**Hand-over note: visit to the regional health service's limb centre**

The centre fits adults who have lost a hand below the elbow. It is about to tender for a right-hand, multi-grip myoelectric prosthetic hand in medium size, about 100 a year. Wearers want to hold bottles, keys, pens and shopping bags. Clinics do their own repairs, so the tender scores how quickly a damaged finger can be replaced.

**What it must do**
- Power grip of 152 N on an object in the palm. Each finger settles on an uneven object by itself.
- Key grip, two-digit pinch and three-digit grip.
- Open at least 100 mm between thumb tip and middle fingertip. Close in 1.5 s or less, unloaded.
- Carry 350 N in the hooked fingers, without drawing current.
- If power fails, keep hold, yet let the wearer free the object.
- Wearers weigh up to 90 kg. When they push up on the fist, 500 N runs along the forearm, with up to 220 N on one knuckle.
- A knock on the back of the open fingers must not break them. The thumb must bear a 50 N knock on its pad.

**Limits**
- 560 g with its wrist plug. No longer than 230 mm from plug face to fingertip; palm no wider than 90 mm across the knuckles.
- Worn all day, dry, indoors and out.
- A clinic swaps a finger in 30 minutes with hand tools.

**What it fits**
- The standard quick-disconnect arm socket: plug 35.86 mm over its ring of balls, 14.8 mm high. It comes off without tools. The wearer turns the hand through at least 300°, and it stays where it is put.
- Four-pole coaxial contact, 16 mm across and 17 mm long: plus, minus, two electrode signals. The arm's battery gives 7.4 V and 37 W at most.

We are a small prosthetics maker with machining, printing, sheet metal, polymer and electronics work in house or nearby. Outside firms cast, forge, mould, heat-treat, grind, coat and wind springs.

The designer's answer:

## What a day puts on the hand

- **Grip:** 152 N over four fingers, about 50 mm from the knuckles, asks 152 × 0.05 / 4 = 1.9 N m at each knuckle.
- **Bag:** 350 N / 4 = 87.5 N per finger in the crook of the middle joint, 35.5 mm from the knuckle. That is 3.1 N m, held without current.
- **Thumb knock:** 50 N at 72 mm gives 3.6 N m.
- **Speed:** 90° of knuckle travel in 1.5 s needs 60°/s.
- **Supply:** 37 W at 7.4 V is 5 A.

Holding needs more torque than gripping, and gets no power. That decides the drive.

## Where the motors go, and what holds

| Choice | Taken | Alternative | Why it loses |
|---|---|---|---|
| Finger drive | a 13 mm gearmotor in the palm behind each knuckle | the same motor inside the finger | it is 40 mm long; the joints are 35.5 mm apart |
| | | one motor for four fingers | four times the torque means about 21 mm across at equal proportions, and one fault stops all four |
| Last stage | worm and wheel, 26:1 | 2:1 bevel pair with a brake | the gearhead would hold 1.55 N m; before a worm it gives 0.25 N m at stall |
| Thumb swing | by the other hand, with notches | a sixth gearmotor | 26 g more, and a locked drive that cannot be pushed aside when power fails |

The knuckle housings are 19 mm wide on a pitch of 20 mm, which makes the palm 80 mm wide.

## A knuckle that holds on a dead battery

A 48:1 gearhead and the worm give 1248:1. With 80% for the gearhead, 34% for the worm and 94% for the pivots, efficiency is 0.256. At 44:1 the four fingers would grip with 150 N, 2 N too little.

| Axis | Needed | Given |
|---|---|---|
| Each knuckle, driven | 1.9 N m | 6.4 mN m × 1248 × 0.256 = 2.04 N m at stall; 0.73 continuous |
| Each knuckle, held | 3.1 N m | locked worm |
| Thumb flexion, held | 3.6 N m | locked worm; the motor gives 2.04 |
| Thumb swing | by hand | sprung notches, about 0.6 N m |
| Wrist | by hand | 24 sprung notches |

Free speed is 14,300 × 6 / 1248 = 69°/s.

The worm has a 7 mm pitch diameter and module 0.5, so its lead angle is 4.1°. Its flanks lock above a friction of tan 4.1° × cos 20° = 0.07, and its bushes help. Grease and shaking can bring friction near that, so the lock is to be tested under vibration.

A held finger loads the teeth with 3.1 N m / 6.5 mm = 477 N. A plain helical wheel would touch the worm at a point. The wheel therefore has a throat that wraps round the worm and gives a line of contact. Both are case-hardened steel. I estimate up to 1.6 GPa of contact pressure and 1.3 GPa of nominal root stress at the thumb's limit, far beyond bronze. The root stress also passes the roughly 1 GPa of the steel's core: before release the hard case must be shown to carry it, or the module must grow. These teeth are the first thing to test.

The same 477 N pushes along the worm. A thrust ball bearing passes it into the motor flange, and the worm's slot floats on two flats of the gearhead's shaft, so the gearhead carries torque only.

## Yielding to a door frame

The wheel is not fixed to the finger. It pushes a 2 mm pin at the end of an arc slot, and two 24 N springs keep the pin there. A blow from behind folds the finger up to 50° ahead of its wheel, from 48 N × 4.7 mm = 0.23 N m. Gripping and carrying load the solid end of the slot. There the pin takes 3.1 N m / 3.9 mm = 795 N in double shear, 127 MPa.

## One link bends the fingertip

A motor in the middle joint has no room, and a tendon would need a return spring. A rigid link from the housing, crossing to the palm side of the distal bone, pulls and pushes. Over 90° at the knuckle the middle joint goes from 13° to 112°. There is no third joint.

## A thumb that opposes, and lets go

The thumb's gearmotor lies along the thumb, inside a tube that serves as its bone. Its worm walks round a wheel pinned to the swivel. The swivel has notches at 0°, 45° and 63° for key grip, pinch and tripod grip. Flexion runs from 5° to 65° of lean, which puts the tips about 150 mm apart when open. If power fails in a grip, the wearer swings the thumb aside. That does not free a rail, or another person's hand, which the fingers clamp against the palm: their worms stay locked. Each worm therefore has a 1.5 mm hexagon socket in its head, reached through a hole in the top of the knuckle housing once the finger is bent. The hand comes with a key for it, with a cross handle 40 mm wide, which the wearer carries; it isn't in the model yet. One turn opens a finger by 360 / 26 = 14°. The motor tightens a worm with 0.25 N m at most, and loosening should take less, so each end of the handle asks for up to 0.25 / 0.04 = 6 N. The key also turns the gearhead and motor; the effort is to be tested.

## Locking into the arm

Twenty 3 mm balls stand out of an acetal cage. A hardened race ring backs them. Turned by half a ball pitch, 9°, it lets them sink into scallops. A stop pin in the hand meets this ring at either end of 340° of wrist turn. At one of these ends, turning on against the springs therefore releases the plug, and four springs lock it again.

## Making a hundred a year

Only the rubber justifies moulds.

| Pieces | Material | Process and what it asks |
|---|---|---|
| Chassis, knuckle housings, proximal segments, distal bones, swivel | aluminium 7075-T6 | milled; inside corners take a cutter's radius |
| Motor flanges, thumb tube, wrist collar | aluminium 7075-T6 | turned; holes drilled in a jig |
| Worms, wheels | 16MnCr5 | turned, wheel teeth milled, key sockets broached, case-hardened; journals and bores ground |
| Pivots, race ring | stainless 420 | turned, hardened, ground |
| Pivot screws | stainless 303 | turned |
| Bushes, sleeves | phosphor bronze | turned; 0.03 to 0.05 mm play on pins and journals |
| Links | stainless 304 | laser-cut from 3 mm sheet, eyes reamed |
| Lugged ring; ball cage; crown | acetal; acetal; brass | milled; turned; turned |
| Shell, carrier, saddle, fingertips, thumb body and cap | PA12 | powder-printed |
| Pads, gaiter | NBR | pressed |
| Springs | stainless 304 | coiled, with closed ends |
| Control board | FR4 | surface mount |

The hooked bag bends the chassis most: 350 N × 32 mm = 11.2 N m. Between the lightening windows about 17 mm of the 5 mm plate remains, so the stress is about 160 MPa, a third of what 7075-T6 takes once. Fatigue at the windows' corners is still to be worked out.

Bought parts are the gearmotors with encoders, thrust bearings, dowels, balls, screws, threaded inserts, magnet, Hall switch, cable tie, coaxial contact and the wearer's key.

## Leads and current

One board lies under the back shell. Its sockets face the shell, so each plug is pushed straight down. Eight wires rise through the wrist's centre. The thumb's lead passes under the gaiter, hangs in a slack loop and is tied to the chassis. Five stalled motors would draw 5 × 1.3 = 6.5 A, so the controller pulses stalled drives in turn and the worms hold what each has gained.

## Building up, and changing a finger

1. Fit dowels, swing springs and roller to the chassis, then the thumb module and its pins.
2. Build the wrist and screw it on from inside the foot.
3. Set each finished finger module on two dowels, with one M2 screw from the palm side.
4. Fit palm cover, saddle, gaiter and thumb cap; then board, plugs and back shell.

To change a finger, the clinic takes out three shell screws, one plug and one module screw, and folds down the palm pad's edge where it covers that screw.

## Against the brief

| Target | Verdict |
|---|---|
| Grip 152 N | not shown yet: 4 × 2.04 / 0.05 = 163 N at stall. That is 7% more grip than asked, and the worm's 34% is an estimate, so the grip is to be tested; if it falls short, the free speed leaves room for a gearhead of up to 55:1 |
| Separate fingers, three grips | a drive per finger and three notches provide them; how the tips meet is to be tested |
| Opening 100 mm | met: about 150 mm |
| Closing in 1.5 s | 90 / 69 = 1.3 s at the motors' free speed; drag to be tested |
| Carry 350 N without current | chassis plate holds a single lift by calculation, fatigue open; teeth and the modules' single screws to be tested |
| Hold and release without power | hold, release by the thumb, and release by the key for what the fingers clamp against the palm, to be tested under load |
| 500 N on the fist, 220 N on a knuckle | to be tested |
| Knock on the fingers | yields at 0.23 N m; to be tested |
| 50 N on the thumb | to be tested; it has no relief |
| 560 g | missed: fingers 324, thumb 115, chassis 59, covers and board 45, wrist 65, together about 608 g (estimate). The gearmotors alone weigh 5 × 26 = 130 g and the teeth need steel, so I ask the centre: can its wearers carry the extra 48 g? |
| Length 230 mm, palm 90 mm | met: 206 and 80 mm |
| All-day dry wear | to be tested; stretched NBR cracks in ozone and sun, so the gaiter needs a protected grade |
| Finger swap in 30 minutes | to be tested |
| Arm socket and contact | met: 35.86 and 14.8 mm; 16 × 17 mm contact |
| Off without tools | by turning past one of the two stops; to be tested |
| Wrist turn 300° | met: 340°, in 15° steps; the torque these hold is to be measured |
| 37 W | by current limiting; to be tested, as the contact takes 3.5 A steadily and 5 A only briefly |

Weak spots still open:
- The finger joints and key holes are open, so grit and water get in: covers are to be drawn.
- If power fails and the key is not at hand, what the fingers clamp against the palm stays clamped. Will a carried key do for the centre? If not, the hand needs a built-in release.
- A blow that bends a finger backward goes straight into its worm; what the teeth bear there is to be worked out.
- The throat works only while it stays centred on the worm, so wheel and finger have only 0.1 mm of end play each. Their tolerances must be added up.
- With the thumb wide open, 0.6 N m / 93 mm = 6.5 N sideways at its tip turns it out of its notch. Stiffer springs would hold more, if wearers can still swing it.

design.py (build123d, millimetres) builds the pieces and their assembly, and ends with product, the parts list, where each made piece names the folder of its shop programs. Its other words: bodies: what moves as one, the first standing still; joins: how the copies of a body hold; joints: a tree, each at 0 in the pose drawn; stops: copies that meet at the end of a range; loops: pins that close a linkage; couples: gears, screws, belts and cables; followers: pushed along until they touch; springs: their two ends; cables: drawn only; order: each copy with the way it comes from, and how far; show: about six seconds of the product at work; stands: false if it is held, hung or bolted down; mounted: what a wall, door or bench holds; slings: cloth or cord fast to two bodies; part_of: the larger machine; carries: the load of its use; yearly: how many are made in a year; spec: the ratings, loads, sizes and flows of such a product; drives: what moves each axis; tools: tool points with their payload. Part 1 of 3:

FILE: design.py
"""Myoelectric right hand: five worm-driven digits, a thumb that is swung by hand, a quick-disconnect wrist."""
import math
from bisect import bisect
from functools import cache
from itertools import accumulate

from build123d import *


# ---------------------------------------------------------------- skeleton
# Knuckle pivot x, y, z, the finger's fan angle, its size of fingertip, and its knuckle's angle as drawn
FINGERS = {"index": (29, -4.5, 120, 3, "medium", 9), "middle": (9, -2.5, 124, 1.5, "long", 7),
           "ring": (-11, -4, 122, -1, "medium", 8), "little": (-31, -6.5, 118, -3.5, "short", 6)}
TIP_LENGTH = {"short": 37, "medium": 43, "long": 47.5}
TIP_RIBS = {"short": 7, "medium": 9, "long": 11}
PROXIMAL_LENGTH, LINK_LENGTH = 35.5, 32.7
FLEX_OPEN, FLEX_SHUT = -5, 85
ANCHOR = (3.6, 9.7)                    # link pin in the knuckle housing: y, z from the pivot
CRANK = (-6.5, 7)                      # link pin in the distal bone: y, z from the middle joint
SWING_AT, THUMB_Z = (15, -8), 47
THUMB_REACH = 16                       # swing axis to flexion axis
SWING, SWING_NOTCHES = 68, {"key": 0, "pinch": 45, "tripod": 63}   # the stop lies a little past the last notch
LEAN, LEAN_SHUT, LEAN_OPEN = 22, 5, 65
WRIST_RANGE, WRIST_NOTCHES = (-175, 165), 24

# ---------------------------------------------------------------- worm drive, z from the knuckle pivot
MODULE, TEETH, WORM_D, PRESSURE_ANGLE, BACKLASH = 0.5, 26, 7, 20, 0.04
CENTRES = (MODULE * TEETH + WORM_D) / 2
LEAD = math.pi * MODULE
LEAD_ANGLE = math.degrees(math.atan(MODULE / WORM_D))
WORM_OD, WORM_ROOT = WORM_D + 2 * MODULE, WORM_D - 2.5 * MODULE
WORM_FOOT, WORM_COLLAR, THREAD_FROM, THREAD_TO, JOURNAL_FROM, JOURNAL_TO = -15.4, (-5.7, -5), -2.8, 4.4, 5.2, 8.1
RELIEF_D, THREAD_BEVEL, JOURNAL_D, FOOT_JOURNAL_D = 5.6, 1, 3, 5
WORM_KEY, KEY_HOLE_D = (1.5, 2), 2.2   # the hexagon socket in the worm's head, across flats and deep, and the housing's hole to it: the wearer's key opens a finger without power
SHAFT_D, SHAFT_FLATS, SHAFT_END, WORM_SLOT = 3, 2, -12.9, (2.1, 2.8)   # the worm's slot floats on the two flats, so that the gearhead bears torque only
WHEEL_SIDES, WHEEL_HUB_D, WHEEL_HUB_ENDS = (-3.5, 3.5), 5.2, (-4.2, 4.1)   # from the throat's middle; a grip pushes the long hub against its fork, and there the throat is centred on the worm
WHEEL_RIM_D, THROAT_R, GAP_R = MODULE * (TEETH + 3), WORM_D / 2 - MODULE, WORM_D / 2 + 1.25 * MODULE   # tips and roots are concentric with the worm
FOOT_RELIEF, FOOT_RELIEF_HEIGHT, ROOT_SAG = 0.1, 0.5, 0.08   # each flank is eased toward the hollow root, so that the edge of the thread's tip bears nothing
TOOTH_ANGLE, FINGER_GAPS, THUMB_GAPS = 360 / TEETH, range(-9, 2), range(-2, 7)   # the tooth gaps that the worm passes through, counted from +x
BEARING_D, BEARING_WIDTH, FOOT_BUSH_D, FOOT_BUSH_LENGTH, FOOT_BUSH_FROM, THRUST_D, THRUST_HEIGHT, END_PLAY = 6, 3, 6.5, 2.8, -12.7, 10, 4, 0.1
FOOT, SPIGOT_D, FLANGE_D, FLANGE_END, NOSE_D, NOSE_PITCH, NOSE_LENGTH, FLANGE_BORE = -15, 14, 15, -20, 8, 0.5, 3.5, 7.5
FLANGE_TOP, THRUST_SEAT, FLANGE_RELIEF_TOP, SHAFT_HOLE_D = -8, WORM_COLLAR[0] - THRUST_HEIGHT, FOOT + 0.5, 5.5
MOTOR_D, GEARHEAD_LENGTH, MOTOR_LENGTH, ENCODER_LENGTH = 13, 15, 22, 3
GEARHEAD_RATIO = 48
MOTOR_END = FLANGE_END - GEARHEAD_LENGTH - MOTOR_LENGTH - ENCODER_LENGTH

# ---------------------------------------------------------------- impact relief: two springs press balls on the wheel's shoulder, and so the wheel on the finger's dog
DOG_R, DOG_AT, RELIEF, DOG_SLOT, THUMB_DOG_D = 3.9, 15, 50, 2.1, 2.05
WHEEL_SET, CUTAWAY_FROM, CUTAWAY_CORNER = 20, 5.5 * TOOTH_ANGLE, 1.3   # how far the wheel's shoulder is turned against the finger, and where its rim ends
RELIEF_BALL_D, RELIEF_BALL_R, RELIEF_BALL_X, DIMPLE_DEPTH = 3, 5, 2.15, 0.5
SPRING_BLOCK, SPRING_BLOCK_BACK, RELIEF_BORE_D, RELIEF_BORE_END = (4.5, 16.4), -2.5, 4, 15.6
RELIEF_SPRING = (3.9, 0.7, 16.5, 21.8)   # outside, wire, fitted and free length: 24 N each, so that a finger gives way at 0.23 N m

# ---------------------------------------------------------------- finger
HOUSING_WIDTH, HOUSING_TOP, DOME_R, CHEEK_R, CHEEK_GAP, CHEEK_PLAY = 19, 11.8, 6, 7.3, 14.5, 0.4
CHEEK_SLANT = math.degrees(math.asin(CHEEK_R / -FOOT))
FOOT_FACE, FORK_FLOOR, FORK_FROM, FORK_CORNER, LIP_R = 0, 9.5, -9.2, 2.1, 2.2
BOSS_WIDTH, BOSS_FACE, EAR_FROM, EAR_R = 8, 5.9, 7.8, 2.1
SPIGOT_TOP, BEARING_TOP, BEARING_RELIEF = FLANGE_TOP + 0.2, JOURNAL_FROM + END_PLAY + BEARING_WIDTH, (5.4, 0.6)
WORM_ROOM_D, WORM_ROOM_TOP, THRUST_ROOM = WORM_OD + 0.6, JOURNAL_FROM - 0.2, (THRUST_D + 0.4, WORM_COLLAR[0] + 0.3)
FLANGE_SCREW_Z, FLANGE_SCREW_WAYS, MODULE_SCREW_Z = -11.7, (0, 90, 180), -11.3
MODULE_PINS, MODULE_PIN_LENGTH, MODULE_PIN_DEPTH = ((-5.6, 1.8), (5.6, 1.8)), 8, 4.2   # x, y of the dowels under the housing's foot
SINK_D, SINK_DEPTH = 3.8, 0.2          # seat of an ISO 14581 M2 head
PIVOT_D, PLAY, PIN_D, HEAD_HEIGHT, KNUCKLE_HEAD_D, SCREW_HEAD_D, PIVOT_SCREW_LENGTH = 3, 0.03, 2, 0.8, 4.2, 3.8, 4
SLOT_WIDTH, SLOT_DEPTH = 0.5, 0.4
SMALL_THREAD, SMALL_PITCH, SLEEVE_THREAD, SCREW_RELIEF, PIVOT_NECK = 1.6, 0.35, 5, (1.15, 1.1), 1.3
BUSH_D, BUSH_LENGTH, PRESS, LIGHT_PRESS = 4, 2.8, 0.03, 0.02
PIN_HOLE_D = PIN_D - LIGHT_PRESS       # reamed under size for the hardened dowel pins
BUSH_FLANGE, BUSH_PROUD, BONE_PROUD, SWIVEL_PROUD = (5, 0.5), 0.15, 0.1, 0.05   # each flange stops in a recess, stands out and takes the side load, with 0.2 of end play in the middle joints
BUSH_RECESS_D, LEAD_IN, PIN_LEAD_IN, BORE_EDGE = BUSH_FLANGE[0] + 0.1, 0.3, 0.2, 0.15
ROOT_WIDTH, ROOT_R, FORK_GAP, MIDDLE_WIDTH = 14, 7, 8.4, 14
THRUST_PROUD = (CHEEK_GAP - ROOT_WIDTH) / 2   # the sleeve bears on the cheek toward which a grip pushes the wheel: a finger's with its plain end, the thumb's with its flange
SLEEVE_LENGTH = ROOT_WIDTH + BUSH_PROUD + THRUST_PROUD   # 0.1 of end play
PALM_WALL_FROM, PALM_SLOT_FROM, BACK_WALL_FROM, CHANNEL = -1.5, 19, 15.5, (-7.7, 6.4)
CHANNEL_TOP, CHANNEL_R, WHEEL_ROOM_R, SLOT_FLOOR, WINDOW, BACK_FORK_FROM = 21, 3.1, 1.6, 5.2, (26.6, 6.4, 3.2), 30
LINK_THICKNESS, LINK_WIDTH, LINK_EYE_R, LINK_SLOT, LINK_BUSH_D = 3, 3, 2.1, 3.2, 3
THREADING = ((1, 16), -11, 115)        # the proximal segment goes on over its link: swung about this y and z by this angle, from this direction
LINK_BOWS = ((7.5, 2.5), (24.5, -2))   # along the link, and off its chord toward the back
BONE_SLOT_FLOOR = -4.2
BONE_WIDTH, BONE_HUB_R, BONE_EAR_R, TANG, TANG_END, PAD_SCREW_Z, PAD_SCREW_SEAT, TIP_PLAY = 8, 4.5, 2.3, (-3, 2.5), 23, 18, -5.4, 0.25
TIP_BASE, TIP_BASE_SLOPE, PAD_FROM, PAD_SEAM, PAD_WALL = 8.4, 0.38, 12.9, -2.6, 2
RIB_FROM, RIB_WIDTH, RIB_HEIGHT = 22, 0.9, 0.7
# Sections: z, half width, palm side, back side
PROXIMAL_ROWS = [(-8, 8.6, -8.6, 7.6), (2, 8.8, -8.7, 7.9), (9, 9, -8.8, 8.3), (15, 8.3, -8.7, 8.7), (22, 7.3, -8, 7.8), (29, 7, -7.2, 6.8), (PROXIMAL_LENGTH, 7, -6.5, 6.2)]
TIP_ROWS = [(5, 6.8, -7.7, 4.8), (12, 7.1, -7.8, 5.4), (20, 7.3, -7.8, 5.2), (28, 6.9, -7.9, 3.8), (34, 6, -7.5, 2.3), (39, 5, -6.4, 0.9)]
NAIL = ((2.4, 29), (0, 43))            # the nail's face: y and z of its root and its end

# ---------------------------------------------------------------- thumb, z along it from the flexion axis, y outward from the motor
TUBE_D, TUBE_BORE, TUBE_END, TUBE_PLAY = 17, 13.5, 57, 0.3
TUBE_WINDOW_D, TUBE_WINDOW_Z = 10, FLANGE_END - GEARHEAD_LENGTH / 2   # through both walls, for the pliers that screw the gearhead home
THUMB_KEY = (5, 1.4, 2)                # the body's tongue in the cap: width, thickness, height
THUMB_FROM, THUMB_SEAM, GAITER_RIM = 15.2, 47, 41.5
CAP_SCREW_Z, CAP_SCREW_LENGTH, CAP_SCREW_TOP, CAP_SCREW_WAYS, CAP_HOLE_D = 51.3, 4, 10.8, (48, 132, -15), 1.8
THUMB_ROWS = [(THUMB_FROM, 10.6, -11.8, 11.2), (30, 10.8, -12, 11.6), (THUMB_SEAM, 11, -12.2, 11.8)]
CAP_ROWS = [THUMB_ROWS[-1], (53, 11.1, -13.6, 11.6), (60, 11, -17.8, 9), (67, 10.6, -22, 4.8), (74, 9.8, -24, 0), (81, 8.7, -23.4, -5.6)]
CAP_FULLNESS, CAP_DOME = (2.3, 2.3, 2.4, 2.6, 2.9, 3), {"narrow": 0.75, "drift": -1.5}   # the pad flattens toward a blunt tip, which meets two fingers
THUMB_TIP, THUMB_PAD_SEAM, THUMB_NAIL = 87.5, ((-8, 54.5), (-16.5, 88)), ((-1.5, 73.5), (-10.5, 85.5))
THUMB_RIB_FROM, THUMB_RIB_PITCH, THUMB_RIBS = 63, 2.55, 9
LEAD_WAY, LEAD_EXIT, LEAD_BEND_TOP = -10, 26, 67.5   # the thumb's lead runs down beside the tube
GAITER_WALL, RIM_WALL, SLEEVE_FOOT = 1, 1.8, -17.5   # 35 Shore A, so that it folds without pulling the thumb out of its notch; the rim is stretched on
SLEEVE_ROWS = [(-8, -13, 18, -27, 15.5), (5, -13, 17.5, -27, 15.3), (17, -12.6, 14.5, -19.5, 14.5), (29, -12.2, 12.4, -14, 13.7), (GAITER_RIM, -12.25, 12.25, -13.45, 13.05)]
FOLDS = (((15, -18.5, 70), (37, -26, 41), 7.5), ((13, -18.5, 67), (18, -22.5, 33), 8))   # the gaiter's creases as two ridges: from, to, greatest radius
PLEAT_GAP, PLEAT_END, PLEAT_CORNER, PLEAT_ROOM = 1.6, 11, 3, GAITER_WALL + 0.3   # the crease round the thumb's web and back goes on into the palm as a rolling pleat, up to this x
PLEAT_FLOOR = ((-1, -6), (-14, -6), (-21, 2), (-21, 11), (-34, 16))   # its y and z: it unrolls by 20 to 30, so that the rubber stretches by about a quarter in a grip, and by under half wide open
RIM_BEAD, MOULD_SEAM = (37.5, 39, 0.6), (0.5, 0.25)   # the bead that the rim hooks over: from, to, height; the seam's width and height
SWIVEL_HEIGHT, SWIVEL_R, HUB_R, HUB_ARC = 14, 4.5, 11, (185, 370)
NOTCH_R, NOTCH_DEPTH, NOTCH_CREST, STOP_R, STOP_DEPTH, MAGNET_D, MAGNET_HEIGHT = 1.6, 0.7, 0.5, 8, 3.4, 3, 1
ROLLER_D, ROLLER_LENGTH, ROLLER_SLOT = 3, 10, (11.6, 3.1, 2.8)   # the swing's detent, and its slot's length, width and depth
SWING_BORE_D, SWING_SPRING_Z = ROLLER_SLOT[1], (THUMB_Z - 3.5, THUMB_Z, THUMB_Z + 3.5)
SWING_SPRING = (3, 0.6, 7, 8.2)        # outside, wire, fitted and free length: 49 N in all, which hold 0.6 N m

# ---------------------------------------------------------------- palm: z, x0, x1, y0, y1, fullness of the palm side and of the back
WRIST_BASE, PAD_TOP, SEAM_Y, SHELL_WALL, RUBBER, CARRIER_WALL = 21, 110, 3.5, 1.6, 1.6, 1.4
PALM_ROWS = [(WRIST_BASE, -23.3, 23.3, -23.3, 23.3, 2, 2), (27, -27.3, 25.5, -24.5, 23, 2.3, 2.1), (35, -32.5, 28.8, -25, 22.5, 2.6, 2.3),
             (50, -38, 33, -23, 20.6, 3.2, 2.6), (70, -39.8, 35.4, -19.8, 17.3, 4.2, 3.1), (90, -40.8, 37, -17, 13.2, 5.5, 3.4), (PAD_TOP, -41.5, 38.8, -15.3, 10.8, 6.5, 3.6)]
MOUND_ROWS = [(23, 6, 17, -20, -12, 2, 2), (28, -4, 27.5, -26, -2, 2.3, 2.2), (38, -7.5, 34.5, -28, 6, 2.5, 2.4), (50, -9, 36.5, -27, 9, 2.7, 2.5),
              (62, -5, 37.5, -24.5, 9, 2.7, 2.5), (73, 3, 38.5, -21.5, 4, 2.6, 2.4), (82, 17, 33, -15, -6, 2, 2)]
RIDGE_LENGTH, RIDGE_END_R, RIDGE_FADE, RIDGE_BLEND = 46, 7.8, 16, 8
THUMB_DOOR = (17, -8, 29.5, 73)        # the palm covers are open beyond this x and y, between these heights
DOOR_OUTLINE = ((60, 30), (26, 30), (9, 26), (4, 33), (4, 62), (14, 72.5), (60, 72.5))   # and in front of that within this x and z
GROOVE_WIDTH, GROOVE_DEPTH = 1.8, 0.6
CROSS_GROOVES, CUFF_GROOVE = (104, 96.5), (25.6, 26.4)
CURVED_GROOVES = [[(-46, 89), (-9.5, 89), None, (-17, 79.5), (-23.5, 68), (-26, 55), (-23, 42)],
                  [(44, 90), (20, 90), None, (8, 88.8), (-1, 84.5), (-8, 76.5), (-14.5, 64), (-16.5, 50.5), (-13.7, 36.5)],
                  [(44, 84), (22, 84), None, (12, 82.3), (3, 75.8), (-4, 65), (-6.8, 50), (-3.8, 34.5)]]
SHELL_SCREWS, SHELL_BOSS_Y, SHELL_BOSS_FLOOR = ((-20, 93), (18, 96), (-22.5, 35)), 7, 2   # x, z
SHELL_COUNTERBORE_D, SHELL_BOSS_D = 4.4, 6   # DIN 974 for an M2 head, and the boss round it, which tapers to pass between the motors
CARRIER_SCREWS = ((-1.2, 92), (-19.2, 73), (-14, 41))
BOSS_D, INSERT_D, INSERT_LENGTH = 5.6, 3, 3
CARRIER_RIBS, CARRIER_RIB = ((100, 45), (91, 45), (80, 1), (68, -1), (56, 1), (45, 1)), 3   # z, and the x where each ends: they lead the grip into the chassis
KEY_WAY_D = 4.6                        # for the key to the outer modules' screws, with the pad's edge folded down

# ---------------------------------------------------------------- chassis and board
PLATE_FRONT, PLATE_BACK, PLATE_TOP, SEAT_RELIEF = -10.5, -5.5, 96, -8   # the outer seats are cut back for the palm cover's round corners
CHASSIS_FOOT, FOOT_TOP, FOOT_FRONT, FOOT_BACK, FOOT_SIDES = 23, 26.5, -16.3, 10.7, (-12, 12)
FOOT_SCREWS = ((-7, -13.4), (1.5, -13.4), (-9, 7.8), (9, 7.8))
LUG_X, LUG_Y, LUG_HEIGHT, LUG_GAP = (9, 18.5), (-11.5, 3), 5, 14.2
WINDOW_RELIEF = (1.7, 1.1)             # the cutter runs into the corners of the swivel's window: radius, and centre from the walls
TAB_WIDTH, TAB_THICKNESS, TAB_TOP, SEAT_END, POST_D, POST_THREAD, POST_WEB = CHEEK_GAP - 0.1, 2.5, -9.2, -20, 4.6, 6, 2.4
HORN = (4.2, 3.5)                      # the seat rises beside the motor flange to hold the dowels: from this x, to this y
CHASSIS_WINDOWS = ((-9.5, 72.5, 12, 31), (9.5, 76, 17, 26), (-27, 82, 7, 14), (-24.6, 62, 6.6, 12), (-7, 34.5, 10, 8))   # x, z, width, height
BOARD_Y, BOARD_THICKNESS, BOARD_X, BOARD_Z, BOARD_SCREWS = 4.5, 1.2, (-19.5, 20.5), (28.7, 59.1), ((-17, 53.5), (4.8, 31.5))
# The board's sockets, x and z: all open toward the back shell, so that every plug is pushed straight down once the board is screwed on
SOCKET_ROW, SOCKET_PITCH, SOCKET_HEIGHT, BOARD_REST = (-11.2, 47.1), 6.55, 2.9, 15.5
WRIST_SOCKET = (4, 2, 5.7)             # pins in each of its two rows, their pitch, and its height
SOCKETS = {**{digit: (SOCKET_ROW[0] + k * SOCKET_PITCH, SOCKET_ROW[1]) for k, digit in enumerate(("little", "ring", "thumb", "middle", "index"))}, "wrist": (4.6, 38.1), "hall": (15.2, 38.4)}
HALL, BOARD_CORNER, BOARD_HOLE_D, LEAD_LOOP = (4, 3, 1.5), 1.5, 2.2, (15.4, 5)   # each lead arches over its socket: to this y, and so far from it
LEAD_D, WIRE_D, TIE_Z, TIE_WIDTH, TIE_THICKNESS = 1.5, 0.9, 76, 2.5, 1   # the thumb's lead is tied to the web between the two large windows

# ---------------------------------------------------------------- wrist: the standard quick-disconnect plug, 35.86 over its balls and 14.8 high
PLUG_D, PLUG_HEIGHT, BALLS, BALL_D, BALL_Z, BALL_FROM = 35.86, 14.8, 20, 3, 5.9, 2
COLLAR_D, COLLAR_LINE_Z, STEM_D, STEM_THREAD, STEM_PITCH, STEM_FROM, STEM_SHOULDER = 37, 17, 22, 20, 1, 1.2, 6.6
COLLAR_LINE, STEM_RELIEF, FOOT_THREAD = 0.5, (18.6, 1.5), 5.8
SOCKET_D, SOCKET_LENGTH, LEAD_HOLE_D, LEAD_HOLE_AT = 16, 17, 12, (-2.5, 1)
CAGE_D, CAGE_BORE, CAGE_TOP, CAGE_NOTCHES, CAGE_NOTCH, POCKET_D = 35, 31.5, 7.6, 10, (4, 0.6), BALL_D + 0.1
CAGE_FLOOR, CAGE_SLEEVE_D, PLUG_LEAD_IN, PLUG_PLAY = BALL_Z - BALL_D / 2, 24.6, 0.7, 0.1
RING_D, RING_BORE, LUG_D, RING_LUGS, RING_LUG_WIDTH, RING_FROM, RING_TOP = 37, STEM_D + 0.05, 39.4, 3, 9, 10.2, 14.7
QUARTERS, KEY_WIDTH, KEY_HEIGHT, SMALL_CORNER = 4, 3, 2, 0.8   # keys, pegs and lock springs repeat every five balls, so that the rings fit any way round
RACE_D, RACE_BORE, RACE_TOP, RACE_FROM, RACE_CORNER = 34.9, CAGE_SLEEVE_D + PLUG_PLAY, RING_FROM - PLUG_PLAY, CAGE_FLOOR + PLUG_PLAY, 0.5
LOCK_TURN, SCALLOP_R, SCALLOP_AT = 180 / BALLS, 1.6, 16   # turned by half a pitch, the race ring lets the balls sink into its scallops
PEG_WIDTH, PEG_TOP, STOP_PEG_TOP, TRACK_FLOOR = 2.2, 12.2, 14.1, 12.8   # the race ring's pegs; the first stands higher, in the way of the wrist's stop pin
LOCK_SPRING = (3.5, 0.7, 10.8, 11.7)   # outside, wire, fitted and free length: the four turn the race ring home with 0.6 N m, and 2.1 when it is open
LOCK_SPRING_R, LOCK_SPRING_FROM, LOCK_WINDOW_R, LOCK_WINDOW_DEPTH = 14.1, 45, 16.1, 1.8
CROWN_D, CROWN_TOP, CROWN_TEETH, CROWN_SLOT = 31.4, 3, 8, (4, 0.8)
WRIST_STOP_R, DETENT_R, DETENT_BALL_D, DETENT_DEPTH = 14.7, 16.3, 2.5, 0.45
WRIST_SPRING = (2.4, 0.4, 4.8, 6)      # outside, wire, fitted and free length

LOW = (Align.CENTER, Align.CENTER, Align.MIN)


# ================================================================ helpers
def polar(r, degrees):
    return r * math.cos(math.radians(degrees)), r * math.sin(math.radians(degrees))


def turned(point, degrees):
    return tuple(Vector(*point).rotate(Axis.Z, degrees))[:2]


def block(x, y, z):
    """A box between the given pairs of coordinates."""
    return Solid.make_box(x[1] - x[0], y[1] - y[0], z[1] - z[0], Plane((x[0], y[0], z[0])))


def rod(d, start, way, length):
    return Solid.make_cylinder(d / 2, length, Plane(start, z_dir=way))


def spin(outline):
    """A solid of revolution about z from corners (diameter, z)."""
    return Solid.revolve(Face(Wire.make_polygon([(d / 2, 0, z) for d, z in outline])), 360, Axis.Z)


def pin_hole(d, start, way, length):
    """A dowel's hole, with a lead-in where it starts."""
    return Plane(start, z_dir=way).location * spin([(0, 0), (d + 2 * PIN_LEAD_IN, 0), (d, PIN_LEAD_IN), (d, length), (0, length)])


def bush_seat(face, way, proud=BUSH_PROUD):
    """The recess of a bush's flange in the face at this point, and the lead-in of the bore under it."""
    floor = BUSH_FLANGE[1] - proud
    return Plane(face, z_dir=way).location * spin([(0, 0), (BUSH_RECESS_D, 0), (BUSH_RECESS_D, floor), (BUSH_D + 2 * PIN_LEAD_IN, floor), (BUSH_D, floor + PIN_LEAD_IN), (0, floor + PIN_LEAD_IN)])


def section(z, x0, x1, y0, y1, n_palm, n_back, mid):
    """A superellipse across z, widest at y = mid: n is 2 for an ellipse and 6 for nearly square."""
    x, half, edges = (x0 + x1) / 2, (x1 - x0) / 2, []
    for deep, power in ((y0 - mid, n_palm), (y1 - mid, n_back)):
        turns = [(math.cos(k * math.pi / 400), math.sin(k * math.pi / 400) * (k < 400)) for k in range(401)]
        fine = [(x + half * math.copysign(abs(c) ** (2 / power), c), mid + deep * s ** (2 / power)) for c, s in turns]
        run = [0, *accumulate(map(math.dist, fine, fine[1:]))]
        spots = [(min(bisect(run, s := run[-1] * k / 12), 400) - 1, s) for k in range(13)]
        points = [Vector(*(a + (b - a) * (s - run[i]) / (run[i + 1] - run[i]) for a, b in zip(fine[i], fine[i + 1])), z) for i, s in spots]
        ways = [Vector(0, math.copysign(run[-1] / 12, deep) * way, 0) for way in (1, -1)]
        edges.append(Edge.make_spline(points, ways, parameters=list(range(13)), scale=False))
    return Wire(edges)


def even(rows, count):
    """Rows at even steps, on curves that pass through the given ones without overshoot."""
    steps = [math.hypot(b[0] - a[0], max(abs(v - u) for u, v in zip(a[1:5], b[1:5]))) for a, b in zip(rows, rows[1:])]
    rates = [[(v - u) / h for u, v in zip(a, b)] for a, b, h in zip(rows, rows[1:], steps)]
    slopes = [rates[0], *([2 * p * q / (p + q) if p * q > 0 else 0 for p, q in zip(a, b)] for a, b in zip(rates, rates[1:])), rates[-1]]
    for i in range(count):
        s, k = i * sum(steps) / (count - 1), 0
        while k < len(steps) - 1 and s > steps[k]:
            s, k = s - steps[k], k + 1
        t, h = s / steps[k], steps[k]
        yield [(1 + 2 * t) * (1 - t) ** 2 * a + t * (1 - t) ** 2 * h * p + t * t * (3 - 2 * t) * b + t * t * (t - 1) * h * q
               for a, b, p, q in zip(rows[k], rows[k + 1], slopes[k], slopes[k + 1])]


def skin(rows, count=18, mid=None):
    """A smooth solid along z through rows (z, x0, x1, y0, y1, n_palm, n_back)."""
    return Solid.make_loft([section(*r, (r[3] + r[4]) / 2 if mid is None else mid) for r in even(rows, count)])


def both_sides(rows, n_palm, n_back):
    return [(z, -half, half, y0, y1, n_palm, n_back) for z, half, y0, y1 in rows]


def closed(row, end, narrow=1.0, drift=0.0):
    """Rows that round a section off toward z = end; narrow is 1 for a dome and near 0 for a barrel about x."""
    z, x0, x1, y0, y1, *full = row
    x, y = (x0 + x1) / 2, (y0 + y1) / 2
    for f in (0.97, 0.87, 0.7, 0.5, 0.3, 0.14):
        rise, fx = math.sqrt(1 - f * f), 1 - narrow * (1 - f)
        yield (z + (end - z) * rise, x + (x0 - x) * fx, x + (x1 - x) * fx, y + (y0 - y) * f + drift * rise, y + (y1 - y) * f + drift * rise, *full)


def inset(rows, wall):
    """The rows of the room inside a wall."""
    def slope(k, i):
        a, b = rows[max(k - 1, 0)], rows[min(k + 1, len(rows) - 1)]
        return (b[i] - a[i]) / (b[0] - a[0])
    return [(r[0], *(r[i] + wall * math.hypot(1, slope(k, i)) * (1 if i % 2 else -1) for i in range(1, 5)), *r[5:]) for k, r in enumerate(rows)]


def longer(rows, below, above):
    """The same rows, run on past both ends so that they cut through."""
    return [(rows[0][0] - below, *rows[0][1:]), *rows[1:-1], (rows[-1][0] + above, *rows[-1][1:])]


def across(face, half):
    """A side profile (drawn in y and z) extruded to each side of x = 0."""
    return Solid.extrude(Plane.YZ.offset(-half) * face, (2 * half, 0, 0))


def arc_slot(r, start, sweep, width):
    with BuildSketch() as slot:
        SlotArc(Edge.make_circle(r, start_angle=start, end_angle=start + sweep), width)
    return slot.face()


# ================================================================ frames
ACROSS = Plane.YZ.location             # a piece's z along the pivots
MODULES = [Pos(x, y, z) * Rot(0, fan, 0) for x, y, z, fan, *_ in FINGERS.values()]
FLEXES = [finger[-1] for finger in FINGERS.values()]


def four_bar(flex):
    """The middle joint's angle and the link's direction, for an angle of the knuckle."""
    joint, crank = Vector(*turned((0, PROXIMAL_LENGTH), flex)), math.hypot(*CRANK)
    span = Vector(*ANCHOR) - joint
    way = math.degrees(math.atan2(span.Y, span.X) - math.acos((span.length ** 2 + crank ** 2 - LINK_LENGTH ** 2) / (2 * span.length * crank)))
    chord = Vector(*polar(crank, way)) - span
    return (way - math.degrees(math.atan2(CRANK[1], CRANK[0])) - flex) % 360, math.degrees(math.atan2(chord.Y, chord.X))


PROXIMALS = [m * Rot(flex, 0, 0) for m, flex in zip(MODULES, FLEXES)]
DISTALS = [p * Pos(0, 0, PROXIMAL_LENGTH) * Rot(four_bar(flex)[0], 0, 0) for p, flex in zip(PROXIMALS, FLEXES)]
LINKS = [m * ACROSS * Pos(*ANCHOR, -LINK_THICKNESS / 2) * Rot(0, 0, four_bar(flex)[1]) for m, flex in zip(MODULES, FLEXES)]
SWIVEL = Pos(*SWING_AT, THUMB_Z) * Rot(0, 0, SWING + 180)


def thumb_frame(lean):
    return SWIVEL * Pos(0, THUMB_REACH, 0) * Rot(-lean, 0, 0) * Pos(0, CENTRES, 0)


THUMB = thumb_frame(LEAN)
THUMB_MODULE = THUMB * Pos(0, -CENTRES, 0) * Rot(0, 180, 0)
DRIVES = [*MODULES, THUMB_MODULE]
MOTORS = [m * Pos(0, CENTRES, 0) for m in DRIVES]
ENCODERS = [*(m * Rot(0, 0, 180) for m in MOTORS[:4]), MOTORS[4]]   # the fingers' plugs lie toward the back, so that their leads clear the board's edge


# ================================================================ finger module
def cheek_outline():
    """The knuckle housing from the side: foot, slant, round cheek, and the lip behind the proximal segment."""
    with BuildSketch() as side:
        with BuildLine():
            cheek = CenterArc((0, 0), CHEEK_R, 90, 90 + CHEEK_SLANT)
            back = CENTRES + HOUSING_WIDTH
            rest = FilletPolyline((0, CHEEK_R), (FORK_FLOOR, CHEEK_R), (FORK_FLOOR, HOUSING_TOP + 1), radius=LIP_R)
            Polyline(rest @ 1, (back, HOUSING_TOP + 1), (back, FOOT), (FOOT_FACE, FOOT), cheek @ 1)
        make_face()
    return side.face()


def ear_outline():
    """The boss of the upper worm bearing, with the link's ears."""
    with BuildSketch() as side:
        Polygon((CENTRES, JOURNAL_FROM), (CENTRES, HOUSING_TOP), (ANCHOR[0] - EAR_R, HOUSING_TOP), (ANCHOR[0] - EAR_R, EAR_FROM),
                (BOSS_FACE, EAR_FROM), (BOSS_FACE, JOURNAL_FROM), align=None)
        fillet(side.vertices().group_by(Axis.X)[0].sort_by(Axis.Y)[-1], EAR_R)
    return side.face()


def countersink(way):
    """The hole of a countersunk M2 screw through the housing's barrel, in the motor's frame."""
    top = HOUSING_WIDTH / 2 - SINK_DEPTH
    hole = spin([(0, 4), (2.2, 4), (2.2, top - (SINK_D - 2.2) / 2), (SINK_D + 2, top + 1), (0, top + 1)])
    return Pos(0, 0, FLANGE_SCREW_Z) * Rot(0, 0, way) * Rot(0, 90, 0) * hole


def make_knuckle_housing():
    half = HOUSING_WIDTH / 2
    with BuildPart() as housing:
        with BuildSketch(Plane.XZ.offset(-CENTRES)) as crown:
            with Locations((0, FOOT)):
                Rectangle(half, HOUSING_TOP - FOOT, align=Align.MIN)
            fillet(crown.vertices().group_by(Axis.X)[-1].sort_by(Axis.Y)[-1], DOME_R)
        revolve(axis=Axis((0, CENTRES, 0), (0, 0, 1)), revolution_arc=180)
        with BuildSketch(Plane.XZ.offset(-CENTRES)) as front:
            with Locations((0, FOOT)):
                Rectangle(HOUSING_WIDTH, HOUSING_TOP - FOOT, align=(Align.CENTER, Align.MIN))
            fillet(front.vertices().group_by(Axis.Y)[-1], DOME_R)
        extrude(amount=CENTRES + CHEEK_R + 1)
        add(across(cheek_outline(), half + 1), mode=Mode.INTERSECT)
        with BuildSketch(Plane.XZ.offset(-FORK_FLOOR)):
            with Locations((0, FORK_FROM)):
                RectangleRounded(CHEEK_GAP, 30, FORK_CORNER, align=(Align.CENTER, Align.MIN))
        extrude(amount=20, mode=Mode.SUBTRACT)
        add(block((-CHEEK_GAP / 2, CHEEK_GAP / 2), (-10, FOOT_FACE), (FOOT - 1, -3)), mode=Mode.SUBTRACT)
        add(across(ear_outline(), BOSS_WIDTH / 2) & block((-BOSS_WIDTH / 2, BOSS_WIDTH / 2), (0, FORK_FLOOR), (0, 13)))
        add(block((-LINK_SLOT / 2, LINK_SLOT / 2), (0, BOSS_FACE), (JOURNAL_FROM, 13)), mode=Mode.SUBTRACT)
        with Locations((0, CENTRES, 0)):   # flange seat, worm room and bearing seat
            relief_d, relief_top = BEARING_RELIEF[0], BEARING_TOP + BEARING_RELIEF[1]
            add(spin([(0, FOOT), (SPIGOT_D + 2 * LEAD_IN, FOOT), (SPIGOT_D, FOOT + LEAD_IN), (SPIGOT_D, SPIGOT_TOP), (THRUST_ROOM[0], SPIGOT_TOP), THRUST_ROOM, (WORM_ROOM_D, THRUST_ROOM[1]),
                      (WORM_ROOM_D, WORM_ROOM_TOP), (BEARING_D + 2 * LEAD_IN, WORM_ROOM_TOP), (BEARING_D, WORM_ROOM_TOP + LEAD_IN), (BEARING_D, BEARING_TOP), (relief_d, BEARING_TOP),
                      (relief_d, relief_top), (0, relief_top)]), mode=Mode.SUBTRACT)
            for way in FLANGE_SCREW_WAYS:
                add(countersink(way), mode=Mode.SUBTRACT)
        add(rod(KEY_HOLE_D, (0, CENTRES, BEARING_TOP), (0, 0, 1), 5), mode=Mode.SUBTRACT)
        add(rod(2, (0, -1, MODULE_SCREW_Z), (0, 1, 0), 6), mode=Mode.SUBTRACT)
        add([pin_hole(PIN_D + LIGHT_PRESS, (x, y, FOOT), (0, 0, 1), MODULE_PIN_DEPTH) for x, y in MODULE_PINS], mode=Mode.SUBTRACT)
        add(pin_hole(PIN_HOLE_D, (BOSS_WIDTH / 2, *ANCHOR), (-1, 0, 0), BOSS_WIDTH), mode=Mode.SUBTRACT)
        add(pin_hole(PIVOT_D, (half - HEAD_HEIGHT, 0, 0), (-1, 0, 0), HOUSING_WIDTH), mode=Mode.SUBTRACT)
        for side in (1, -1):
            add(rod(KNUCKLE_HEAD_D + 0.1, (side * (half - HEAD_HEIGHT), 0, 0), (side, 0, 0), 2), mode=Mode.SUBTRACT)
    return housing.part


def flange_outline():
    """Spigot and bores that the motor flange and the thumb tube share, from the foot's face round to the gearhead's."""
    thread_top = FLANGE_RELIEF_TOP - 2 * NOSE_PITCH
    return [(SPIGOT_D - PLAY, FOOT), (SPIGOT_D - PLAY, FLANGE_TOP - 0.3), (SPIGOT_D - 0.6, FLANGE_TOP), (THRUST_D + 0.62, FLANGE_TOP), (THRUST_D + 0.02, FLANGE_TOP - 0.3), (THRUST_D + 0.02, THRUST_SEAT),
            (FOOT_BUSH_D + 2 * LEAD_IN, THRUST_SEAT), (FOOT_BUSH_D, THRUST_SEAT - LEAD_IN), (FOOT_BUSH_D, FOOT_BUSH_FROM), (SHAFT_HOLE_D, FOOT_BUSH_FROM),
            (SHAFT_HOLE_D, FLANGE_RELIEF_TOP), (FLANGE_BORE, FLANGE_RELIEF_TOP), (FLANGE_BORE, thread_top), (NOSE_D, thread_top), (NOSE_D, FLANGE_END)]


def flange_holes():
    return [rod(2, (0, 0, FLANGE_SCREW_Z), (*polar(1, way), 0), SPIGOT_D) for way in FLANGE_SCREW_WAYS]


def make_motor_flange():
    with BuildPart() as flange:   # takes the worm's thrust past the gearhead
        add(spin([*flange_outline(), (FLANGE_D - 0.6, FLANGE_END), (FLANGE_D, FLANGE_END + 0.3), (FLANGE_D, FOOT)]))
        add([*flange_holes(), rod(2.4, (0, 2 - SPIGOT_D / 2, MODULE_SCREW_Z), (0, -1, 0), 3)], mode=Mode.SUBTRACT)
    return flange.part


WORM_TIP = LEAD / 2 - 2.5 * MODULE * math.tan(math.radians(PRESSURE_ANGLE)) + BACKLASH / 2   # width of the groove's floor


def worm_blank(stock=0.0):
    """A journal at each end, and a collar for the thrust bearing."""
    foot, head, (collar_from, collar_to) = FOOT_JOURNAL_D + stock, JOURNAL_D + stock, WORM_COLLAR
    return spin([(0, WORM_FOOT), (FOOT_JOURNAL_D - 2 * LEAD_IN, WORM_FOOT), (foot, WORM_FOOT + LEAD_IN), (foot, collar_from), (WORM_OD, collar_from), (WORM_OD, collar_to), (RELIEF_D, collar_to),
                 (RELIEF_D, THREAD_FROM), (WORM_OD, THREAD_FROM + THREAD_BEVEL), (WORM_OD, THREAD_TO - THREAD_BEVEL), (RELIEF_D, THREAD_TO), (RELIEF_D, JOURNAL_FROM),
                 (head, JOURNAL_FROM), (head, JOURNAL_TO - LEAD_IN), (JOURNAL_D - 2 * LEAD_IN, JOURNAL_TO), (0, JOURNAL_TO)])


def make_worm():
    flank = math.tan(math.radians(PRESSURE_ANGLE))
    with BuildPart() as worm:
        add(worm_blank())
        root, deep = WORM_ROOT / 2, (WORM_OD - WORM_ROOT) / 2 + 0.2
        gap = Face(Wire.make_polygon([(root, 0, -WORM_TIP / 2), (root + deep, 0, -WORM_TIP / 2 - deep * flank), (root + deep, 0, WORM_TIP / 2 + deep * flank), (root, 0, WORM_TIP / 2)]))
        turn = Solid.sweep(gap, Wire([Edge.make_helix(LEAD, LEAD, WORM_D / 2)]), is_frenet=True)
        room = block((-5, 5), (-5, 5), (THREAD_FROM - 1, THREAD_TO + 1))
        for k in range(-3, 4):
            if groove := (Pos(0, 0, k * LEAD) * turn) & room:
                add(groove, mode=Mode.SUBTRACT)
        with Locations((0, 0, WORM_FOOT)):
            Box(WORM_SLOT[0], WORM_OD, WORM_SLOT[1], align=LOW, mode=Mode.SUBTRACT)
        flats, depth = WORM_KEY
        add(rod(flats - 0.1, (0, 0, JOURNAL_TO), (0, 0, -1), depth + 0.8), mode=Mode.SUBTRACT)   # room for the broach's chips
        with BuildSketch(Plane.XY.offset(JOURNAL_TO)):
            RegularPolygon(flats / 2, 6, major_radius=False)
        extrude(amount=-depth, mode=Mode.SUBTRACT)
    return worm.part


def gap_side(r, z, side):
    """The side of a tooth gap at this radius and height, in degrees from its middle: as far as the worm's thread reaches while it rolls through."""
    root = CENTRES - math.sqrt(GAP_R ** 2 - z ** 2)
    wrap, relief = math.acos(min(root / r, 1)), FOOT_RELIEF * max(1 - (r - root) / FOOT_RELIEF_HEIGHT, 0) ** 2

    def reach(angle):
        x, y = CENTRES - r * math.cos(angle), r * math.sin(angle)
        flank = LEAD / 4 + BACKLASH / 2 - (math.hypot(x, z) - WORM_D / 2) * math.tan(math.radians(PRESSURE_ANGLE))
        return angle + (flank + side * LEAD * math.atan2(z, x) / math.tau - y) / (MODULE * TEETH / 2)
    return side * math.degrees(max(reach(wrap * k / 100) for k in range(-100, 101)) + relief / r)


@cache
def wheel_gap():
    """One tooth gap, on +x. It wraps round the worm, so that thread and tooth touch along a line."""
    sections = []
    for way in range(-50, 51, 10):
        sunk, z = polar(GAP_R, way)
        root, top = CENTRES - sunk, max(WHEEL_RIM_D / 2, CENTRES - sunk + MODULE) + 0.1
        radii = [root + (top - root) * (k / 12) ** 2 for k in range(13)]
        low, high = ([Vector(*polar(r, gap_side(r, z, side)), z) for r in radii] for side in (-1, 1))
        floor = Edge.make_three_point_arc(high[0], (high[0] + low[0]) / 2 - (ROOT_SAG, 0, 0), low[0])
        sections.append(Wire([floor, Edge.make_spline(low, parameters=list(range(13))), Edge.make_line(low[-1], high[-1]), Edge.make_spline(high[::-1], parameters=list(range(13)))]))
    return Solid.make_loft(sections)


THUMB_DOGS = [polar(DOG_R, way) for way in (120, 230)]   # two pins hold the thumb's wheel still, away from the teeth that work, and take it one way round only
THUMB_WHEEL_HOLES = [(x, -y) for x, y in THUMB_DOGS]   # the wheel lies turned over in the swivel
SHOULDER_Y = DIMPLE_DEPTH - RELIEF_BALL_D / 2
RELIEF_BALL_AT = polar(RELIEF_BALL_R, 180 + WHEEL_SET)   # y and z in the proximal segment


def wheel_blank(sides, stock=0.0):
    """Rim, hubs and the bore, which runs on the knuckle's sleeve."""
    low, high = ([(BUSH_D - stock, end - way * PIN_LEAD_IN), (BUSH_D + 2 * PIN_LEAD_IN, end), *[(WHEEL_HUB_D, end), (WHEEL_HUB_D, side)] * (side != end),
                  (WHEEL_RIM_D - 2 * PIN_LEAD_IN, side), (WHEEL_RIM_D, side - way * PIN_LEAD_IN)] for way, side, end in zip((-1, 1), sides, WHEEL_HUB_ENDS))
    return spin([*high, *reversed(low)])


def toothed_wheel(sides, gaps):
    with BuildPart() as wheel:   # throated; the teeth are milled, and only where the worm runs, as the gear hob is too large for the throat
        add(wheel_blank(sides))
        Torus(CENTRES, THROAT_R, mode=Mode.SUBTRACT)
        for k in gaps:
            add(Rot(0, 0, (k + 0.5) * TOOTH_ANGLE) * wheel_gap(), mode=Mode.SUBTRACT)
    return wheel.part


def wheel_cutaway():
    """The room of the relief springs, between the rim's end and the shoulder."""
    with BuildSketch() as room:
        Polygon((0, 0), polar(CENTRES, CUTAWAY_FROM), (-CENTRES, CENTRES), (-CENTRES, SHOULDER_Y), (0, SHOULDER_Y), align=None)
        Circle(WHEEL_HUB_D / 2 + 0.1, mode=Mode.SUBTRACT)
        fillet(room.vertices().sort_by_distance((0, 0, 0))[:2], CUTAWAY_CORNER)
    return room.face()


def dog_slot():
    return arc_slot(DOG_R, DOG_AT - WHEEL_SET, RELIEF, DOG_SLOT)


def make_worm_wheel():
    with BuildPart() as wheel:
        add(toothed_wheel(WHEEL_SIDES, FINGER_GAPS))
        for outline in (wheel_cutaway(), dog_slot()):
            extrude(outline, amount=ROOT_WIDTH / 2, both=True, mode=Mode.SUBTRACT)
        with Locations([(-RELIEF_BALL_R, 0, side * RELIEF_BALL_X) for side in (1, -1)]):
            Sphere(RELIEF_BALL_D / 2, mode=Mode.SUBTRACT)
    return wheel.part


def make_thumb_wheel():
    with BuildPart() as wheel:   # it fills the swivel's fork, so that the pins are in shear
        add(toothed_wheel(WHEEL_HUB_ENDS, THUMB_GAPS))
        with Locations(THUMB_WHEEL_HOLES):
            Hole(THUMB_DOG_D / 2)
    return wheel.part


def root_relief():
    """What the proximal segment gives up beside its root: the housing's cheek at both ends of the range, with play."""
    with BuildSketch() as side:
        Circle(CHEEK_R + CHEEK_PLAY)
        with Locations(Rot(0, 0, -FLEX_OPEN), Rot(0, 0, 270 + CHEEK_SLANT - FLEX_SHUT)):
            Rectangle(30, 2 * (CHEEK_R + CHEEK_PLAY), align=(Align.MIN, Align.CENTER))
        Rectangle(30, 12, align=(Align.CENTER, Align.MAX))
    return side.face()


def root_outline():
    """The proximal segment from the side: a round root under the palm wall's lip."""
    with BuildSketch() as side:
        Circle(ROOT_R)
        Polygon(polar(ROOT_R, 235), polar(ROOT_R, -8), (9, 13), (9, 50), (-10, 50), (-10, PALM_WALL_FROM), (-7.2, PALM_WALL_FROM), align=None)
    return side.face()


@cache
def proximal_body():
    rows = both_sides(PROXIMAL_ROWS, 3.4, 5)
    return skin([*rows, *closed(rows[-1], PROXIMAL_LENGTH + 6.5, narrow=0.22)], 24)


def channel_section(z, palm_side, back_side=CHANNEL[1]):
    with BuildSketch(Plane.XY.offset(z)) as channel:   # the room of wheel and link
        with Locations((0, palm_side)):
            RectangleRounded(FORK_GAP, back_side - palm_side, CHANNEL_R, align=(Align.CENTER, Align.MIN))
    return channel.sketch


def wheel_room():
    with BuildSketch(Plane.XY.offset(PALM_WALL_FROM)) as room:
        with Locations((0, CHANNEL[0])):
            RectangleRounded(FORK_GAP, CHANNEL[1] - CHANNEL[0], WHEEL_ROOM_R, align=(Align.CENTER, Align.MIN))
    return room.sketch

def back_slots():
    with BuildSketch(Plane.XZ) as slots:
        with Locations((0, BACK_WALL_FROM)):
            RectangleRounded(FORK_GAP, 25, 1.6, align=(Align.CENTER, Align.MAX))
        with Locations((0, WINDOW[0])):
            SlotOverall(*WINDOW[1:])
        with Locations((0, BACK_FORK_FROM)):
            RectangleRounded(FORK_GAP, 20, 1.6, align=(Align.CENTER, Align.MIN))
    return slots.sketch


def palm_slot():
    with BuildSketch(Plane.XZ.offset(-SLOT_FLOOR)) as slot:
        with Locations((0, PALM_SLOT_FROM + 20)):
            SlotOverall(40, FORK_GAP, rotation=90)
    return slot.sketch


def make_proximal_segment():
    with BuildPart() as segment:
        add(proximal_body())
        add(across(root_outline(), 11), mode=Mode.INTERSECT)
        for side in (1, -1):
            add(Pos(side * (ROOT_WIDTH / 2 + 2), 0, 0) * across(root_relief(), 2), mode=Mode.SUBTRACT)
        block_from, block_to = SPRING_BLOCK
        extrude(wheel_room(), amount=block_from - PALM_WALL_FROM, mode=Mode.SUBTRACT)
        extrude(channel_section(block_from, SPRING_BLOCK_BACK), amount=CHANNEL_TOP - block_from, mode=Mode.SUBTRACT)
        extrude(channel_section(block_to, CHANNEL[0], SLOT_FLOOR), amount=PROXIMAL_LENGTH - block_to, mode=Mode.SUBTRACT)
        add([rod(RELIEF_BORE_D, (side * RELIEF_BALL_X, RELIEF_BALL_AT[0], block_from), (0, 0, 1), RELIEF_BORE_END - block_from) for side in (1, -1)], mode=Mode.SUBTRACT)
        add(block((-FORK_GAP / 2, FORK_GAP / 2), (-10, 10), (-8, PALM_WALL_FROM)), mode=Mode.SUBTRACT)
        extrude(back_slots(), amount=-10, mode=Mode.SUBTRACT)
        extrude(palm_slot(), amount=16, mode=Mode.SUBTRACT)
        add([rod(BUSH_D, (-10, 0, 0), (1, 0, 0), 20), bush_seat((ROOT_WIDTH / 2, 0, 0), (-1, 0, 0))], mode=Mode.SUBTRACT)
        add(pin_hole(PIN_HOLE_D, (-ROOT_WIDTH / 2, *polar(DOG_R, DOG_AT)), (1, 0, 0), ROOT_WIDTH), mode=Mode.SUBTRACT)
        add(pin_hole(PIVOT_D, (HEAD_HEIGHT - MIDDLE_WIDTH / 2, 0, PROXIMAL_LENGTH), (1, 0, 0), MIDDLE_WIDTH), mode=Mode.SUBTRACT)
        for side in (1, -1):
            add(rod(SCREW_HEAD_D + 0.1, (side * (MIDDLE_WIDTH / 2 - HEAD_HEIGHT), 0, PROXIMAL_LENGTH), (side, 0, 0), 3), mode=Mode.SUBTRACT)
    return segment.part


def link_outline():
    """From the anchor at the origin to the crank pin on +x: bowed over the wheel, and back round the middle joint."""
    with BuildSketch() as flat:
        with BuildLine(mode=Mode.PRIVATE) as line:
            FilletPolyline((0, 0), *((along, -off) for along, off in LINK_BOWS), (LINK_LENGTH, 0), radius=20)
        trace(line.line, LINK_WIDTH)
        with Locations((0, 0), (LINK_LENGTH, 0)):
            Circle(LINK_EYE_R)
    return flat.face()


def make_link():
    with BuildPart() as link:
        extrude(link_outline(), amount=LINK_THICKNESS, dir=(0, 0, 1))
        with Locations([(x, 0, LINK_THICKNESS) for x in (0, LINK_LENGTH)]):
            CounterSinkHole(LINK_BUSH_D / 2, LINK_BUSH_D / 2 + PIN_LEAD_IN, counter_sink_angle=90)
    return link.part


def bone_outline():
    with BuildSketch() as side:
        Circle(BONE_HUB_R)
        with Locations(CRANK):
            Circle(BONE_EAR_R)
        Polygon(polar(BONE_HUB_R, 208), polar(BONE_HUB_R, 10), (TANG[1], 10), (TANG[1], TANG_END), (TANG[0], TANG_END), (TANG[0], CRANK[1] + BONE_EAR_R),
                (CRANK[0], CRANK[1] + BONE_EAR_R), Vector(*CRANK) + Vector(*polar(BONE_EAR_R, 208)), align=None)
        corners = side.vertices()
        fillet(corners.group_by(Axis.Y)[-1], 1)
        fillet(side.vertices().sort_by_distance((TANG[0], CRANK[1] + BONE_EAR_R, 0))[0], 1.6)
    return side.face()


def make_distal_bone():
    with BuildPart() as bone:
        add(across(bone_outline(), BONE_WIDTH / 2))
        add(block((-LINK_SLOT / 2, LINK_SLOT / 2), (-10, BONE_SLOT_FLOOR), (-5, 12)), mode=Mode.SUBTRACT)
        add([rod(BUSH_D, (-5, 0, 0), (1, 0, 0), 10), *(bush_seat((side * BONE_WIDTH / 2, 0, 0), (-side, 0, 0), BONE_PROUD) for side in (1, -1))], mode=Mode.SUBTRACT)
        add(pin_hole(PIN_HOLE_D, (BONE_WIDTH / 2, *CRANK), (-1, 0, 0), BONE_WIDTH), mode=Mode.SUBTRACT)
        add(rod(2, (0, -5, PAD_SCREW_Z), (0, 1, 0), 10), mode=Mode.SUBTRACT)
    return bone.part


def tip_rows(size):
    """The fingertip's sections; the three sizes differ in length beyond the pad's screw."""
    return both_sides([(stretched(z, size), *rest) for z, *rest in TIP_ROWS], 2.5, 2.9)


def stretched(z, size):
    return z if z < PAD_SCREW_Z else PAD_SCREW_Z + (z - PAD_SCREW_Z) * (TIP_LENGTH[size] - PAD_SCREW_Z) / (TIP_LENGTH["medium"] - PAD_SCREW_Z)


def nail(root, end, crown):
    """What is taken off a digit's back for its nail: a crowned face that starts with a sloping step."""
    way = Vector(0, end[0] - root[0], end[1] - root[1])
    cutter = spin([(2 * crown, 0), (2 * crown, way.length + 5), (2 * crown + 12, way.length + 5), (2 * crown + 12, -7)]) & block((-14, 14), (0, 40), (-10, 40))
    return Pos(0, *root) * Rot(math.degrees(math.atan2(-way.Y, way.Z)), 0, 0) * Pos(0, -crown, 0) * cutter


def domed(rows, end, wall=0.0, count=22, **dome):
    rows = inset(rows, wall) if wall else rows
    return skin([*rows, *closed(rows[-1], end - wall, **dome)], count)


def ribbed(rows, end, slabs, **dome):
    """A digit's outer body with ribs on its palm side, which run out toward its flanks."""
    proud = [(z, x0 + 0.3, x1 - 0.3, y0 - RIB_HEIGHT, y1 - 2, *full) for z, x0, x1, y0, y1, *full in rows]
    crest = domed(proud, end - 0.5, count=14, **dome)
    return domed(rows, end, **dome).fuse(*(crest & Compound(slabs)).solids())


@cache
def finger_pad_forms(size):
    """The pad's outer body, the region that is rubber, the core under it, and the hole over its screw."""
    rows, end = tip_rows(size), TIP_LENGTH[size]
    pitch = (end - 2.6 - RIB_FROM) / (TIP_RIBS[size] - 1)
    slabs = [block((-10, 10), (-12, PAD_SEAM - 0.5), (z - RIB_WIDTH / 2, z + RIB_WIDTH / 2)) for z in (RIB_FROM + k * pitch for k in range(TIP_RIBS[size]))]
    with BuildSketch() as side:
        Polygon((-20, PAD_FROM - 0.8), (PAD_SEAM + 1, PAD_FROM), (PAD_SEAM, end + 10), (-20, end + 10), align=None)
        fillet(side.vertices().sort_by_distance((0, PAD_FROM, 0))[0], 2.5)
    core = domed([(z, x0, x1, y0, y1 + 1.2, *full) for z, x0, x1, y0, y1, *full in longer(rows, -4, 0)], end, PAD_WALL, 14)
    return ribbed(rows, end, slabs), across(side.face(), 20), core, rod(4.2, (0, -20, PAD_SCREW_Z), (0, 1, 0), 16)


def finger_pad(size):
    outer, region, core, hole = finger_pad_forms(size)
    with BuildPart() as pad:
        add(outer)
        add(region, mode=Mode.INTERSECT)
        add([core, hole], mode=Mode.SUBTRACT)
    return pad.part


def fingertip(size):
    _, region, core, _ = finger_pad_forms(size)
    half = BONE_WIDTH / 2 + TIP_PLAY
    with BuildPart() as tip:
        add(domed(tip_rows(size), TIP_LENGTH[size]))
        add([region.cut(core), nail(*((y, stretched(z, size)) for y, z in NAIL), 16)], mode=Mode.SUBTRACT)
        split(bisect_by=Plane((0, 0, TIP_BASE), z_dir=(0, TIP_BASE_SLOPE, 1)))
        with BuildSketch(Plane.YZ):   # the bone's socket
            offset(bone_outline(), TIP_PLAY)
        extrude(amount=half, both=True, mode=Mode.SUBTRACT)
        add(block((-half, half), (TANG[0] - TIP_PLAY, 3.3), (5, 9)), mode=Mode.SUBTRACT)
        add(block((-3, 3), (TANG[0] - 2 * TIP_PLAY, TANG[0]), (PAD_SCREW_Z - 4, PAD_SCREW_Z + 3)))   # the land that the screw clamps on the bone
        add([rod(2.4, (0, -10, PAD_SCREW_Z), (0, 1, 0), 8), rod(4.2, (0, PAD_SCREW_SEAT, PAD_SCREW_Z), (0, -1, 0), 5)], mode=Mode.SUBTRACT)
    return tip.part


def make_short_fingertip():
    return fingertip("short")


def make_medium_fingertip():
    return fingertip("medium")


def make_long_fingertip():
    return fingertip("long")


def make_short_pad():
    return finger_pad("short")


def make_medium_pad():
    return finger_pad("medium")


def make_long_pad():
    return finger_pad("long")


def sleeve_length(width):
    return width - 2 * HEAD_HEIGHT


def pivot_blank(width, head_d, stock=0.0):
    """A headed pivot, tapped for its screw; the head bears at z = 0, and the neck under it is pressed into the first cheek."""
    neck, d = (PIVOT_D + (stock or side * LIGHT_PRESS) for side in (1, -1))
    end, core = -sleeve_length(width), SMALL_THREAD - SMALL_PITCH
    return spin([(0, HEAD_HEIGHT), (head_d - 0.3, HEAD_HEIGHT), (head_d, HEAD_HEIGHT - 0.15), (head_d, 0), (neck, 0), (neck, -PIVOT_NECK), (d, -PIVOT_NECK), (d, end + LEAD_IN), (d - 2 * LEAD_IN, end),
                 (SMALL_THREAD, end), (SMALL_THREAD, end + SLEEVE_THREAD), (core, end + SLEEVE_THREAD), (core, end + SLEEVE_THREAD + 1.1), (0, end + SLEEVE_THREAD + 1.5)])


def make_knuckle_pivot():
    with BuildPart() as pivot:
        add(pivot_blank(HOUSING_WIDTH, KNUCKLE_HEAD_D))
        with Locations((0, 0, HEAD_HEIGHT)):
            Box(KNUCKLE_HEAD_D + 1, SLOT_WIDTH, 2 * SLOT_DEPTH, mode=Mode.SUBTRACT)
    return pivot.part


def make_middle_pivot():
    with BuildPart() as pivot:
        add(pivot_blank(MIDDLE_WIDTH, SCREW_HEAD_D))
        with Locations((0, 0, HEAD_HEIGHT)):
            Box(SCREW_HEAD_D + 1, SLOT_WIDTH, 2 * SLOT_DEPTH, mode=Mode.SUBTRACT)
    return pivot.part


def make_pivot_screw():
    neck, relief = SCREW_RELIEF
    with BuildPart() as screw:
        add(spin([(0, HEAD_HEIGHT), (SCREW_HEAD_D - 0.3, HEAD_HEIGHT), (SCREW_HEAD_D, HEAD_HEIGHT - 0.15), (SCREW_HEAD_D, 0), (neck, 0), (neck, -relief), (SMALL_THREAD, -relief),
                  (SMALL_THREAD, -PIVOT_SCREW_LENGTH + 0.25), (neck, -PIVOT_SCREW_LENGTH), (0, -PIVOT_SCREW_LENGTH)]))
        with Locations((0, 0, HEAD_HEIGHT)):
            Box(SCREW_HEAD_D + 1, SLOT_WIDTH, 2 * SLOT_DEPTH, mode=Mode.SUBTRACT)
    return screw.part
